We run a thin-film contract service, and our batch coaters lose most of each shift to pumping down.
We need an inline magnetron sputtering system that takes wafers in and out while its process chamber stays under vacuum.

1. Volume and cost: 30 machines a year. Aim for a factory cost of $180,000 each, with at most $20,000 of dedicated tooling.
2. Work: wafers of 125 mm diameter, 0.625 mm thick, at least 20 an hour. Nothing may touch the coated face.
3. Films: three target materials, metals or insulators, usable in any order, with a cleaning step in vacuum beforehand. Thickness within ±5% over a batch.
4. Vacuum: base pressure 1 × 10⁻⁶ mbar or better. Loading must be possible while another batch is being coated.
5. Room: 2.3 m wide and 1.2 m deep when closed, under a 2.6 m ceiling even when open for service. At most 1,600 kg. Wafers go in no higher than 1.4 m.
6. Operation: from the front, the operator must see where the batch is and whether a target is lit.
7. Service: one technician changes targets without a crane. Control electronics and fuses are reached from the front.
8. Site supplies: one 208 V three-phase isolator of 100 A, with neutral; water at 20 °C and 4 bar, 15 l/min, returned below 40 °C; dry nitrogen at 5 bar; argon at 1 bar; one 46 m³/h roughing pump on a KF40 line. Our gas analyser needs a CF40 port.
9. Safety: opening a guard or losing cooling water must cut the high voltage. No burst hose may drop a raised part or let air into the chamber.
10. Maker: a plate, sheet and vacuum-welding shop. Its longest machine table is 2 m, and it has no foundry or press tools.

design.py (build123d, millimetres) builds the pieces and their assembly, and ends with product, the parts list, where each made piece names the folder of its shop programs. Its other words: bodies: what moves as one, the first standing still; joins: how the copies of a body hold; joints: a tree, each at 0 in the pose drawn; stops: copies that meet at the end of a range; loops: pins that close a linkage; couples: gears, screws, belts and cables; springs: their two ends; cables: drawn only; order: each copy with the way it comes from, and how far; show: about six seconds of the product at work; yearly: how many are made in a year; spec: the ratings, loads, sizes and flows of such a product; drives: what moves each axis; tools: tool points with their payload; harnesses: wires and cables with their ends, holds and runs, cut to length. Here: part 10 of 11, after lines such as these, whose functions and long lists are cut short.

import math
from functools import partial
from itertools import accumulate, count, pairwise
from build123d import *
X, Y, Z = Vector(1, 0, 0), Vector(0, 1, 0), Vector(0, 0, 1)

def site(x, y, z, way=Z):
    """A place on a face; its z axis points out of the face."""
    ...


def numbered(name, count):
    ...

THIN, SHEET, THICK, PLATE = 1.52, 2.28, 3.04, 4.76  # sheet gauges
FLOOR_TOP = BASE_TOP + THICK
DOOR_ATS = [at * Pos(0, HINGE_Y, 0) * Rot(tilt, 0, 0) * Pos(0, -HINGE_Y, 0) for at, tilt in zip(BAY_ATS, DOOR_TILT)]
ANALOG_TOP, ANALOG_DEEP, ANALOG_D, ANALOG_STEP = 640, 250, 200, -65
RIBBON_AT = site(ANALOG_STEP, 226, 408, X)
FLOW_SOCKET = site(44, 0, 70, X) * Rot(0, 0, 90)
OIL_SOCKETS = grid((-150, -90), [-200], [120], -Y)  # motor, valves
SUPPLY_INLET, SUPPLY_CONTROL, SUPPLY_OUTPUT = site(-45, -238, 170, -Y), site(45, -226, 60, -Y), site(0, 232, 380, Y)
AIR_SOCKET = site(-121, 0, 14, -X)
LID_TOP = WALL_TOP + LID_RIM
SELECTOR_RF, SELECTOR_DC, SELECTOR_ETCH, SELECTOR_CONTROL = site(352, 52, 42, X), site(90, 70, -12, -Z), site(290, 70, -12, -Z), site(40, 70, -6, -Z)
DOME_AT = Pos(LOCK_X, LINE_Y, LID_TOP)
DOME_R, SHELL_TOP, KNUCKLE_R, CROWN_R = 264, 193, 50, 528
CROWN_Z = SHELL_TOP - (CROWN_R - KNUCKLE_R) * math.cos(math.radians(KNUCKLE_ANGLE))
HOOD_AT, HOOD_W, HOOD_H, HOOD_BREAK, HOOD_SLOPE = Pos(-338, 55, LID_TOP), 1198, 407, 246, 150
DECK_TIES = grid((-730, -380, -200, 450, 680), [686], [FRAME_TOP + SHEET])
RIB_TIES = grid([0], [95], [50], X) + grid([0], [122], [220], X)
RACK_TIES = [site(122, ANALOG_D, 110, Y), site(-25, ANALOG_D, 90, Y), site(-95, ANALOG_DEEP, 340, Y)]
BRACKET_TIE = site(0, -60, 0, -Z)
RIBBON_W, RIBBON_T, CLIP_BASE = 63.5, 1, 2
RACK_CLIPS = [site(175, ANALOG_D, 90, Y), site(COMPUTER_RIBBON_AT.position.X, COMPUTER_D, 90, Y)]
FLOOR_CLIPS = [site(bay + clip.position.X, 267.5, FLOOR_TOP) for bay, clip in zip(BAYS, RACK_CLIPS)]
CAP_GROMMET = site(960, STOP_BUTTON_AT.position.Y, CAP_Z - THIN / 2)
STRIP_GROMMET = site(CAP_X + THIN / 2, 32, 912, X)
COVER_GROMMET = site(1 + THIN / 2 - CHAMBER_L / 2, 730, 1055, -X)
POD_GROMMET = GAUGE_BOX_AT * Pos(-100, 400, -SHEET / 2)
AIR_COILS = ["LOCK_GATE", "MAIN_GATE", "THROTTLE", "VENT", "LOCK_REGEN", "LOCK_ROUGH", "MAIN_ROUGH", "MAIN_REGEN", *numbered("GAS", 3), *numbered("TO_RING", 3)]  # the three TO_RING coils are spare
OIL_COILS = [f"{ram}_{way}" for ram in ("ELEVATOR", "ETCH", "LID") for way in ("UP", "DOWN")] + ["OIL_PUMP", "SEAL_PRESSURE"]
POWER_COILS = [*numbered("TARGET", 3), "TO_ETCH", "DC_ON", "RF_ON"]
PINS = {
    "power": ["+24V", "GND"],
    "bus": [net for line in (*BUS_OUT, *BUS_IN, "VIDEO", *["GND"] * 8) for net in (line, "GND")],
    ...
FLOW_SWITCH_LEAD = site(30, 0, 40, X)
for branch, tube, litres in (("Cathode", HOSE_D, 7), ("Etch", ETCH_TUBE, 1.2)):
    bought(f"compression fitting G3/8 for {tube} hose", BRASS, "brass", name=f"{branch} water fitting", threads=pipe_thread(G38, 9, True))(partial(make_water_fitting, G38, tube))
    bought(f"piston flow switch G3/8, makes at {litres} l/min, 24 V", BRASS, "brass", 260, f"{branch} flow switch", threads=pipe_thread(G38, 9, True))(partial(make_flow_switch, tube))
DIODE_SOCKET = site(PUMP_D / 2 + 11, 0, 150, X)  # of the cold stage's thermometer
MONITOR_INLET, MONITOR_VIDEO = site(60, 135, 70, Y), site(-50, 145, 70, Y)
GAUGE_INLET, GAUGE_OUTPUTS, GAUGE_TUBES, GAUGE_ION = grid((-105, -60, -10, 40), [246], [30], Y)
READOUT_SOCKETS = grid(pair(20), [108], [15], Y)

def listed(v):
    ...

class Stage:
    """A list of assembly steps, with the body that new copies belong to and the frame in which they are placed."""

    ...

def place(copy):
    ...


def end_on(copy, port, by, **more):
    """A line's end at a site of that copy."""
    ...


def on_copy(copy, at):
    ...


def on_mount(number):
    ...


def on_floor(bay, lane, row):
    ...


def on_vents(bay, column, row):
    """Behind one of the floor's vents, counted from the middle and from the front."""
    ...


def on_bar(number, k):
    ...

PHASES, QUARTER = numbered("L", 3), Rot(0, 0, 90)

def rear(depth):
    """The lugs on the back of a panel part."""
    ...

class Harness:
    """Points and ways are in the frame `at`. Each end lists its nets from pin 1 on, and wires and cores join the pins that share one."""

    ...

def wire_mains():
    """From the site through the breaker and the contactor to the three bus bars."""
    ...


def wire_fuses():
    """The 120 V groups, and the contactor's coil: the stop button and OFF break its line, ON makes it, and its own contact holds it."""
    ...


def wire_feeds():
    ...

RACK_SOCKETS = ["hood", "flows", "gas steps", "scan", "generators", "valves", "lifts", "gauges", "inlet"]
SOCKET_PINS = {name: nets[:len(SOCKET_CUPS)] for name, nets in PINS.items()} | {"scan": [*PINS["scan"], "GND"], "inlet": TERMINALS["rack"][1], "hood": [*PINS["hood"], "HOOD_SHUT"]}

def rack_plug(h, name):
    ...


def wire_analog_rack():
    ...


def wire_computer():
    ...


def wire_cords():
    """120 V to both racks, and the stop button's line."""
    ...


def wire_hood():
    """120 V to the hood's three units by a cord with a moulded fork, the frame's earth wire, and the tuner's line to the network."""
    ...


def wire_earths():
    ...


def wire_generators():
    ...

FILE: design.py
def wire_lock_gauges():
    """From the two readouts over the hood's back and along its hinge to the dome."""
    h = Harness("Lock gauges")
    tubes = [[f"{net}{k}" for net in ("HEATER", "COUPLE", "RETURN")] for k in (1, 2, 3)]
    ion_nets, diode_nets = ["FILAMENT1", "FILAMENT2", "GRID", "COLLECTOR"], ["DIODE+", "DIODE-"]
    tube_plug, ion_plug = h.end("Gauge controller-1", GAUGE_TUBES, "D-sub 15", sum(tubes, []), "tubes"), h.end("Gauge controller-1", GAUGE_ION, "M17 4", ion_nets, "ion")
    readout, diode = h.end("Readout case-1", READOUT_SOCKETS[0], "M8 3", diode_nets), h.end("Cryopump vessel-2", DIODE_SOCKET, "M8 3", diode_nets)
    ion = h.end("Lock ion gauge-1", site(0, -6, 15, -Y), "lead", ion_nets)
    top, dome = h.tie("hood top", on_mount(7), Y, 12), h.loose_end("dome", "splice", (-435, 575, 1385), Z, h.nets[tube_plug], body="lid")
    for end, length in ((tube_plug, 480), (ion_plug, 475), (readout, 480)):
        h.run(end, length, top)
    h.run(top, 695, (-120, 1000, 1570), (-200, 1000, 1290), h.tie("hood back", on_mount(8), X, 12), 480, (-365, 950, 1240), h.tie("lid", on_mount(4), Y, 12), 235, dome, cover="spiral")
    crown = DOME_AT * Pos(0, 0, CROWN_Z) * Rot(0, 0, 145) * Rot(0, 25, 0) * Pos(0, 0, CROWN_R + 3.5)
    h.run(dome, 430, (-600, 580, 1440), h.tape("crown", "Dome head-1", crown.position, Plane(crown).y_dir), 225, (-822, 440, 1450), (-840, 425, 1530), ion)
    h.run(dome, 485, (-420, 530, 1600), diode)
    for k, (nets, length) in enumerate(zip(tubes, (295, 245, 340)), 1):
        tube = h.end(f"Rough gauge-{k}", site(0, 9, 36, Y), "lead", nets)
        h.run(dome, length, tube)
        h.cable("0.14 grey flex", 0.1, dome, tube)
    h.cable("0.14 grey flex", 0.1, tube_plug, dome)
    h.cable("0.5 screened grey flex", 3, ion_plug, ion)
    h.cable("0.14 grey flex", 0.01, readout, diode)


def wire_bus():
    """The flat cable between the racks goes down behind each and across the floor."""
    h = Harness("Bus ribbon")
    left, middle = (Stage([], at=at) for at in DOOR_ATS[:2])
    ends = [h.end(f"Ribbon header-{k}", Pos(0, 0, 13) * QUARTER, "IDC 50", PINS["bus"], exit=way) for k, way in ((1, left.way(X)), (2, middle.way(-Z)))]
    slot = site(0, 0, CLIP_BASE + RIBBON_T / 2, Y)
    floor, feet = ([h.grip(f"{name} {k}", f"Ribbon clip-{first + k}", slot, row=listed(X)) for k in (1, 2)] for name, first in (("floor", 0), ("foot", 2)))
    xs, across, z = [clip.position.X for clip in FLOOR_CLIPS], FLOOR_CLIPS[0].position.Y + 70, FLOOR_TOP + slot.position.Z
    h.run(ends[0], 548, *(tuple(left.point((x, ANALOG_D + 6, RIBBON_AT.position.Z))) for x in (0, RACK_CLIPS[0].position.X)), feet[0], dressed=True)
    bends = [[tuple(rack.point(clip.position + Vector(0, y, z))) for y, z in ((6, -35), (6, -68), (-21, -106))] for rack, clip in zip((left, middle), RACK_CLIPS)]
    slack = [bend + [(x, y, z) for y, z in ((135, 232), (95, 198), (105, 157), (160, 142), (215, 137))] for x, bend in zip(xs, bends)]  # it rolls in under the rack as the door shuts
    h.run(feet[0], 442, *slack[0], floor[0])
    between = h.tape("between", "Bay floor-2", (sum(xs) / 2, across, FLOOR_TOP + RIBBON_T), X, row=listed(Y))
    h.run(floor[0], 335.5, (xs[0], across, z), between, 335.5, (xs[1], across, z), floor[1], dressed=True)
    h.run(floor[1], 472, *slack[1][::-1], feet[1], 438, tuple(middle.point(RACK_CLIPS[1].position + Vector(0, 25, 200))), ends[1])
    h.ready_made("black ribbon 50-way", *ends)


def branch(h, socket, load, kind="0.25 grey flex", amps=0.1, only=None):
    """One cable of the control loom, from its plug on the analog rack."""
    h.cable(kind, amps, f"{socket} plug", load, only)
    return load


def fan_out(h, socket, name, point, along, *rows, **how):
    """A cable whose jacket ends near some rows of switches, and whose cores go on to them."""
    nets = [net for net in dict.fromkeys(SOCKET_PINS[socket]) if any(net in h.nets[load] for load in sum(rows, []))]
    cores = branch(h, socket, h.loose_end(name, "strip", point, along, nets), **how)
    for row in rows:
        h.wires("0.25 mm2", 0.1, cores, *row)
    return cores


def spliced(h, socket, name, point, along, loads, trunk, tail, amps=0.1, **more):
    """One cable from a plug to a splice near some loads, and a thinner one on to each."""
    splice = branch(h, socket, h.loose_end(name, "splice", point, along, dict.fromkeys(net for load in loads for net in h.nets[load]), **more), trunk, amps)
    for load in loads:
        h.cable(tail, amps, splice, load)
    return splice


def height_switches(h, numbers):
    return [h.end(f"Height switch-{k}", site(9, 14, 0, X), "solder", [f"HEIGHT{k}", "GND"], pitch=4) for k in numbers]


def loom_left_bay(h, root):
    rows, floor = (height_switches(h, (5, 3, 1)), height_switches(h, (4, 2))), h.tie("elevator", on_vents(0, 3, 6), X, 10)
    cores = fan_out(h, "lifts", "elevator cores", (-600, 292, 215), Z, *rows)
    h.run(root, 375, (-400, 385, 165), floor, cover="ties")
    h.run(floor, 135, cores)
    for row, length in zip(rows, (90, 105)):
        h.run(cores, length, h.comb(row, 26))
    h.run(floor, 305, branch(h, "lifts", h.end("Oil unit-1", OIL_SOCKETS[1], "M23 12", [*OIL_COILS, "+24V", "DOOR_SHUT"]), amps=0.3))  # DOOR_SHUT feeds the elevator's two coils


def loom_middle_bay(h, lane, floor):
    h.run(lane, 180, branch(h, "valves", h.end("Air valve bank-1", AIR_SOCKET, "D-sub 25", [*AIR_COILS, "+24V"])))
    switches = [h.end(f"{name} flow switch-1", FLOW_SWITCH_LEAD, "screw", nets, pitch=4) for name, nets in (("Cathode", ["GUARDS", "WATER"]), ("Etch", ["WATER", "COOLED"]))]
    cores = fan_out(h, "valves", "water cores", (85, 740, 200), Y, switches)
    h.run(floor, 325, (150, 640, 145), cores, 75, h.comb(switches, 26))


def loom_generators(h, root):
    near, far = h.tie("DC supply", on_vents(2, -6, 6), X, 12), h.tie("RF generator", on_vents(2, 2, 6), X, 9)
    h.run(root, 220, (290, 345, 140), near, 250, far, cover="ties")
    for hold, copy, nets, length in ((near, "DC supply-1", ["DC_ON", "DC_SET", "DC_VOLTS", "DC_AMPS"], 170), (far, "RF generator-1", ["RF_ON", "RF_SET", "RF_WATTS"], 180)):
        h.run(hold, length, branch(h, "generators", h.end(copy, SUPPLY_CONTROL, "D-sub 15", [*nets, "SAFE", "GND"]), "0.14 screened grey flex"))
    switches = height_switches(h, (6, 7))
    cores = fan_out(h, "lifts", "etch cores", (740, 330, 390), Z, switches[:1], switches[1:])
    h.run(far, 305, cores, 85, switches[0])
    h.run(cores, 180, switches[1])


def loom_gas_panel(h, root):
    def gas_switch(number, *nets):
        return h.end(f"Gas switch-{number}", rear(17) * QUARTER, "solder", [nets[0], "GND", *nets[1:]], pitch=8)

    side = h.tie("bracket", on_copy("Bay bracket-1", BRACKET_TIE), Z, 16)
    h.run(root, 580, side, cover="ties")
    rows = [[gas_switch(k, f"STEP{2 * k - 1}", f"STEP{2 * k}") for k in range(first, 10, 3)] for first in (1, 2, 3)]
    cores = fan_out(h, "gas steps", "step cores", (365, 115, 786), X, *rows)
    h.run(side, 265, cores)
    for row, length in zip(rows, (65, 55, 65)):
        h.run(cores, length, h.comb(row, 26))

    controllers = [h.end(f"Flow controller-{k}", FLOW_SOCKET, "D-sub 9", [f"FLOW_SET{k}", f"FLOW{k}", "+24V", "GND"]) for k in (1, 2, 3)]
    manual = [gas_switch(9 + k, f"MANUAL{k}") for k in (1, 2, 3)]
    cores = fan_out(h, "flows", "flow cores", (552, 90, 782), Y, controllers, manual)
    panel = h.tape("gas panel", "Gas panel-1", (604, 53.5, 758), Z * 0.55 - X)  # clear of the door
    h.run(side, 540, (380, 110, 675), (600, 95, 700), (654, 65, 718), panel, 81, (566, 60, 779), cores)
    h.run(cores, 40, h.comb(controllers, 65, 62))
    h.run(cores, 195, h.comb(manual, 26))

    toggle = h.end("Toggle switch-1", rear(10) * QUARTER, "solder", ["JOG4", "GND", "JOG5"], pitch=4.7, after="Toggle switch-1")
    buttons = [h.end(f"Jog button-{k}", rear(11), "solder", [f"JOG{k}", "GND"], pitch=4, after="Toggle switch-1") for k in (1, 2, 3)]
    nets = [*numbered("JOG", 3), "GND"]
    splice, far = h.loose_end("strip splice", "splice", (820, 27, 900), -X, nets), h.loose_end("button cores", "strip", (-820, 35, 905), -X, nets)
    cores = fan_out(h, "scan", "strip cores", STRIP_GROMMET.position - X * 12, -X, [toggle], [splice], kind="0.25 white flex")
    shelf = h.tape("shelf", "Gas shelf-1", (place("Gas shelf-1") * Pos(195, -45, -THICK - 3)).position, X)
    h.run(side, 630, (318, 125, 620), (370, 105, 668), (570, 80, 622), (700, 125, 665), shelf, 600, tuple(CAP_GROMMET.position - Y * 3), (955, 150, 930), tuple(STRIP_GROMMET.position), cores)
    h.run(cores, 34, toggle)
    h.run(cores, 65, splice, 1655, (700, 25, 896), (-750, 25, 896), far)
    for button, length in zip(buttons, (70, 75, 90)):
        h.run(far, length, button)
    h.cable("0.25 white flex", 0.1, splice, far)
    h.wires("0.25 mm2", 0.1, far, *buttons)


def scan_sensor(h, number):
    return branch(h, "scan", h.end(f"Scan sensor-{number}", Pos(0, 0, 30), "M12 4", ["+24V", f"SCAN_END{number}", "GND"]))


def loom_deck(h, left, right):
    def gauge(copy, top, nets):
        return branch(h, "gauges", h.end(copy, Pos(0, 0, top), "D-sub 9", [*nets, "+24V", "GND"], exit=listed(-Z)), "0.25 screened grey flex")

    ties = [h.tie(f"deck {k + 1}", ("Rear deck-1", at), X, d) for k, (at, d) in enumerate(zip(DECK_TIES, (7, 8, 8, 12, 11)))]
    h.run(left, 325, gauge("Ion gauge-1", 155, ["ION"]))
    h.run(right, 355, gauge("Process gauge-1", 131, ["PROCESS", "COOLED", "SAFE"]))
    h.run(right, 545, (230, 870, 850), (340, 740, 910), ties[3], 240, ties[4], cover="ties")
    h.run(ties[3], 610, (520, 780, 1050), branch(h, "generators", h.end("Target selector-1", SELECTOR_CONTROL, "D-sub 9", [*POWER_COILS[:4], "+24V"])))
    h.run(ties[4], 235, scan_sensor(h, 2))
    motor = h.end("Scan motor case-1", site(0, 26, 90, Y), "lead", PINS["scan"][:6])
    branch(h, "scan", motor, "0.75 screened grey flex", 2.5, PINS["scan"][:2])
    h.run(ties[4], 355, branch(h, "scan", motor, "0.14 screened grey flex", 0.05, PINS["scan"][2:6]))

    lid = h.end("Lid switch-1", site(60, 0, 17, X), "lead", ["GND", "HOOD_SHUT", "GUARDS"])
    door = h.end("Door switch-1", site(8, 20, 6, X), "lead", ["GND", "+24V", "DOOR_SHUT"])
    splice = spliced(h, "hood", "deck splice", (-288, 690, 895), -X, [door, lid], "0.25 black flex", "0.14 black flex", 0.3)
    h.run(left, 430, (-90, 820, 860), (-110, 720, 905), ties[2], 91, splice, 94, ties[1], 365, ties[0], cover="ties")
    h.run(ties[0], 205, scan_sensor(h, 1))
    h.run(ties[0], 735, tuple(COVER_GROMMET.position), (-910, 600, 1040), lid)
    foot = [DOME_AT * Rot(0, 0, turn) * Pos(DOME_R + 2, 0, 2) for turn in (0, -32)]  # round the dome, clear of the hood's edge
    clips = [h.tape(f"dome {k + 1}", "Lid-1", at.position, Plane(at).y_dir) for k, at in enumerate(foot)]
    h.run(ties[1], 415, (-400, 740, 1100), h.tie("lid", on_copy("Tie mount-4", Pos(0, -10, 2)), Y, 4), 281, (-364, 490, LID_TOP + 6), clips[0], 150, clips[1], 190, door)


def loom_hood(h, bar):
    ribs = [h.tie(f"rib {k + 1}", on_copy("Hood rib-1", at), Z, 10) for k, at in enumerate(RIB_TIES)]
    roof, outside = h.tie("roof", on_mount(5), Y, 10), h.fork("pod", (-133, 410, 1715), -Y)
    controller = h.end("Gauge controller-1", GAUGE_OUTPUTS, "D-sub 9", ["LOCK_ION", "LOCK_VACUUM", "GND"], fitted_in_place=True)
    readout, switch = h.end("Readout case-1", READOUT_SOCKETS[1], "M8 4", ["+24V", "GND"]), h.end("Hood switch-1", rear(0), "solder", ["+24V", "HOOD_SHUT"], pitch=2)
    splice = spliced(h, "hood", "hood splice", (-128, 700, 1565), -Y, [controller, readout, switch], "0.14 screened grey flex", "0.14 grey flex", body="hood")
    slack = (-60, 897, 830), (-45, 893, 900), (-10, 940, 1020), (-55, 912, 1150), (-150, 920, 1235)  # to the right of the hoist's hoses
    h.run(bar, 700, *slack, ribs[0], 180, ribs[1], 314, (-160, 890, 1545), splice, 144, roof, cover="ties")
    video = h.end("Monitor case-1", MONITOR_VIDEO, "BNC", ["VIDEO", "GND"])
    h.ready_made("RG-179 coax", "hood plug", video, d=2.6, cores=[["VIDEO", "1", "1", "white", 0.02], ["GND", str(h.free_pin("hood plug", "GND")), "2", "black", 0.02]])
    h.run(roof, 150, video)
    h.run(roof, 265, (-122, 475, 1568), (-128, 448, 1610), tuple((HOOD_AT * POD_GROMMET * Pos(3, 0, 0)).position), outside)
    h.run(outside, 105, controller)
    h.run(outside, 255, (-165, 375, 1712), (-215, 392, 1690), (-245, 400, 1630), readout)
    x, z = HOOD_AT.position.X + HOOD_W - SHEET - 2.5, LID_TOP + HOOD_H - SHEET - 2.5
    clips = [h.tape(f"roof {k + 1}", "Hood-1", (at, 490, z), X) for k, at in enumerate((250, 750))]
    clips += [h.tape(f"cheek {k + 1}", "Hood cheek-2", (x, y, y + 1150), Y + Z) for k, y in enumerate((380, 150))]
    h.run(roof, 435, clips[0], 503, (500, 490, z - 15), clips[1], 185, (x - 25, 450, z - 15), clips[2], 328, (x - 12, 265, 1415), clips[3], 115, switch)


def wire_loom():
    """All that the analog rack switches and reads: down its back, over the door's hinge, and along floor, bars and deck."""
    h, door = Harness("Control loom"), Stage([], at=DOOR_ATS[0])
    down = Vector(door.way(-Z))
    gather = h.fork("gather", door.point((70, 258, 295)), down)
    covers = {"scan": "grey sleeve", "valves": "white sleeve", "lifts": "sleeve"}
    for name, length in zip(RACK_SOCKETS, (295, 262, 270, 280, 245, 225, 220)):
        h.run(rack_plug(h, name), length, gather, cover=covers.get(name, "ties"))
    step = h.tie("step", on_copy("Analog chassis-1", RACK_TIES[2]), X, 11)  # clear of the elevator
    h.run(rack_plug(h, "gauges"), 250, *(tuple(door.point(p)) for p in ((-155, 325, 440), (-180, 280, 385))), step, 180, gather, cover="ties")
    root, lane = h.tie("root", on_floor(1, 0, 0), X, 34), h.tie("lane", on_floor(1, 0, 1), Y, 22)
    middle, right = h.tie("middle", on_floor(1, 2, 1), X, 20), h.tie("right", on_floor(1, 4, 0), Y, 19)
    bar, (upper_left, upper_right) = h.tie("lower bar", on_bar(1, 0), Z, 20), (h.tie(f"upper bar {k}", on_bar(2, 2 * k - 1), Z, 14) for k in (1, 2))
    h.run(gather, 220, h.tie("rack", on_copy("Analog chassis-1", RACK_TIES[0]), down, 34), 660, (-490, 330, 245), (-410, 470, 180), root, 220, lane, 500, bar, 330, upper_left, cover="ties")
    h.run(root, 335, middle, 350, (110, 550, 145), (235, 470, 145), right, cover="ties")
    h.run(bar, 465, upper_right, cover="ties")
    loom_left_bay(h, root)
    loom_middle_bay(h, lane, middle)
    loom_generators(h, right)
    loom_gas_panel(h, right)
    loom_deck(h, upper_left, upper_right)
    loom_hood(h, upper_left)


for wire in (wire_mains, wire_fuses, wire_feeds, wire_cords, wire_hood, wire_earths, wire_generators, wire_analog_rack, wire_computer, wire_bus, wire_lock_gauges, wire_loom):
    wire()


def flow(medium, bar, bore, inlet, outlet):
    inside = [end_on(copy, port * Pos(0, 0, -2), "")["at"] for copy, port in (inlet, outlet)]
    return {"of": medium, "bar": bar, "bore": bore, "in": inside[0], "out": inside[1]}


product = {
    "name": "inline magnetron sputtering system",
    "yearly": 30,
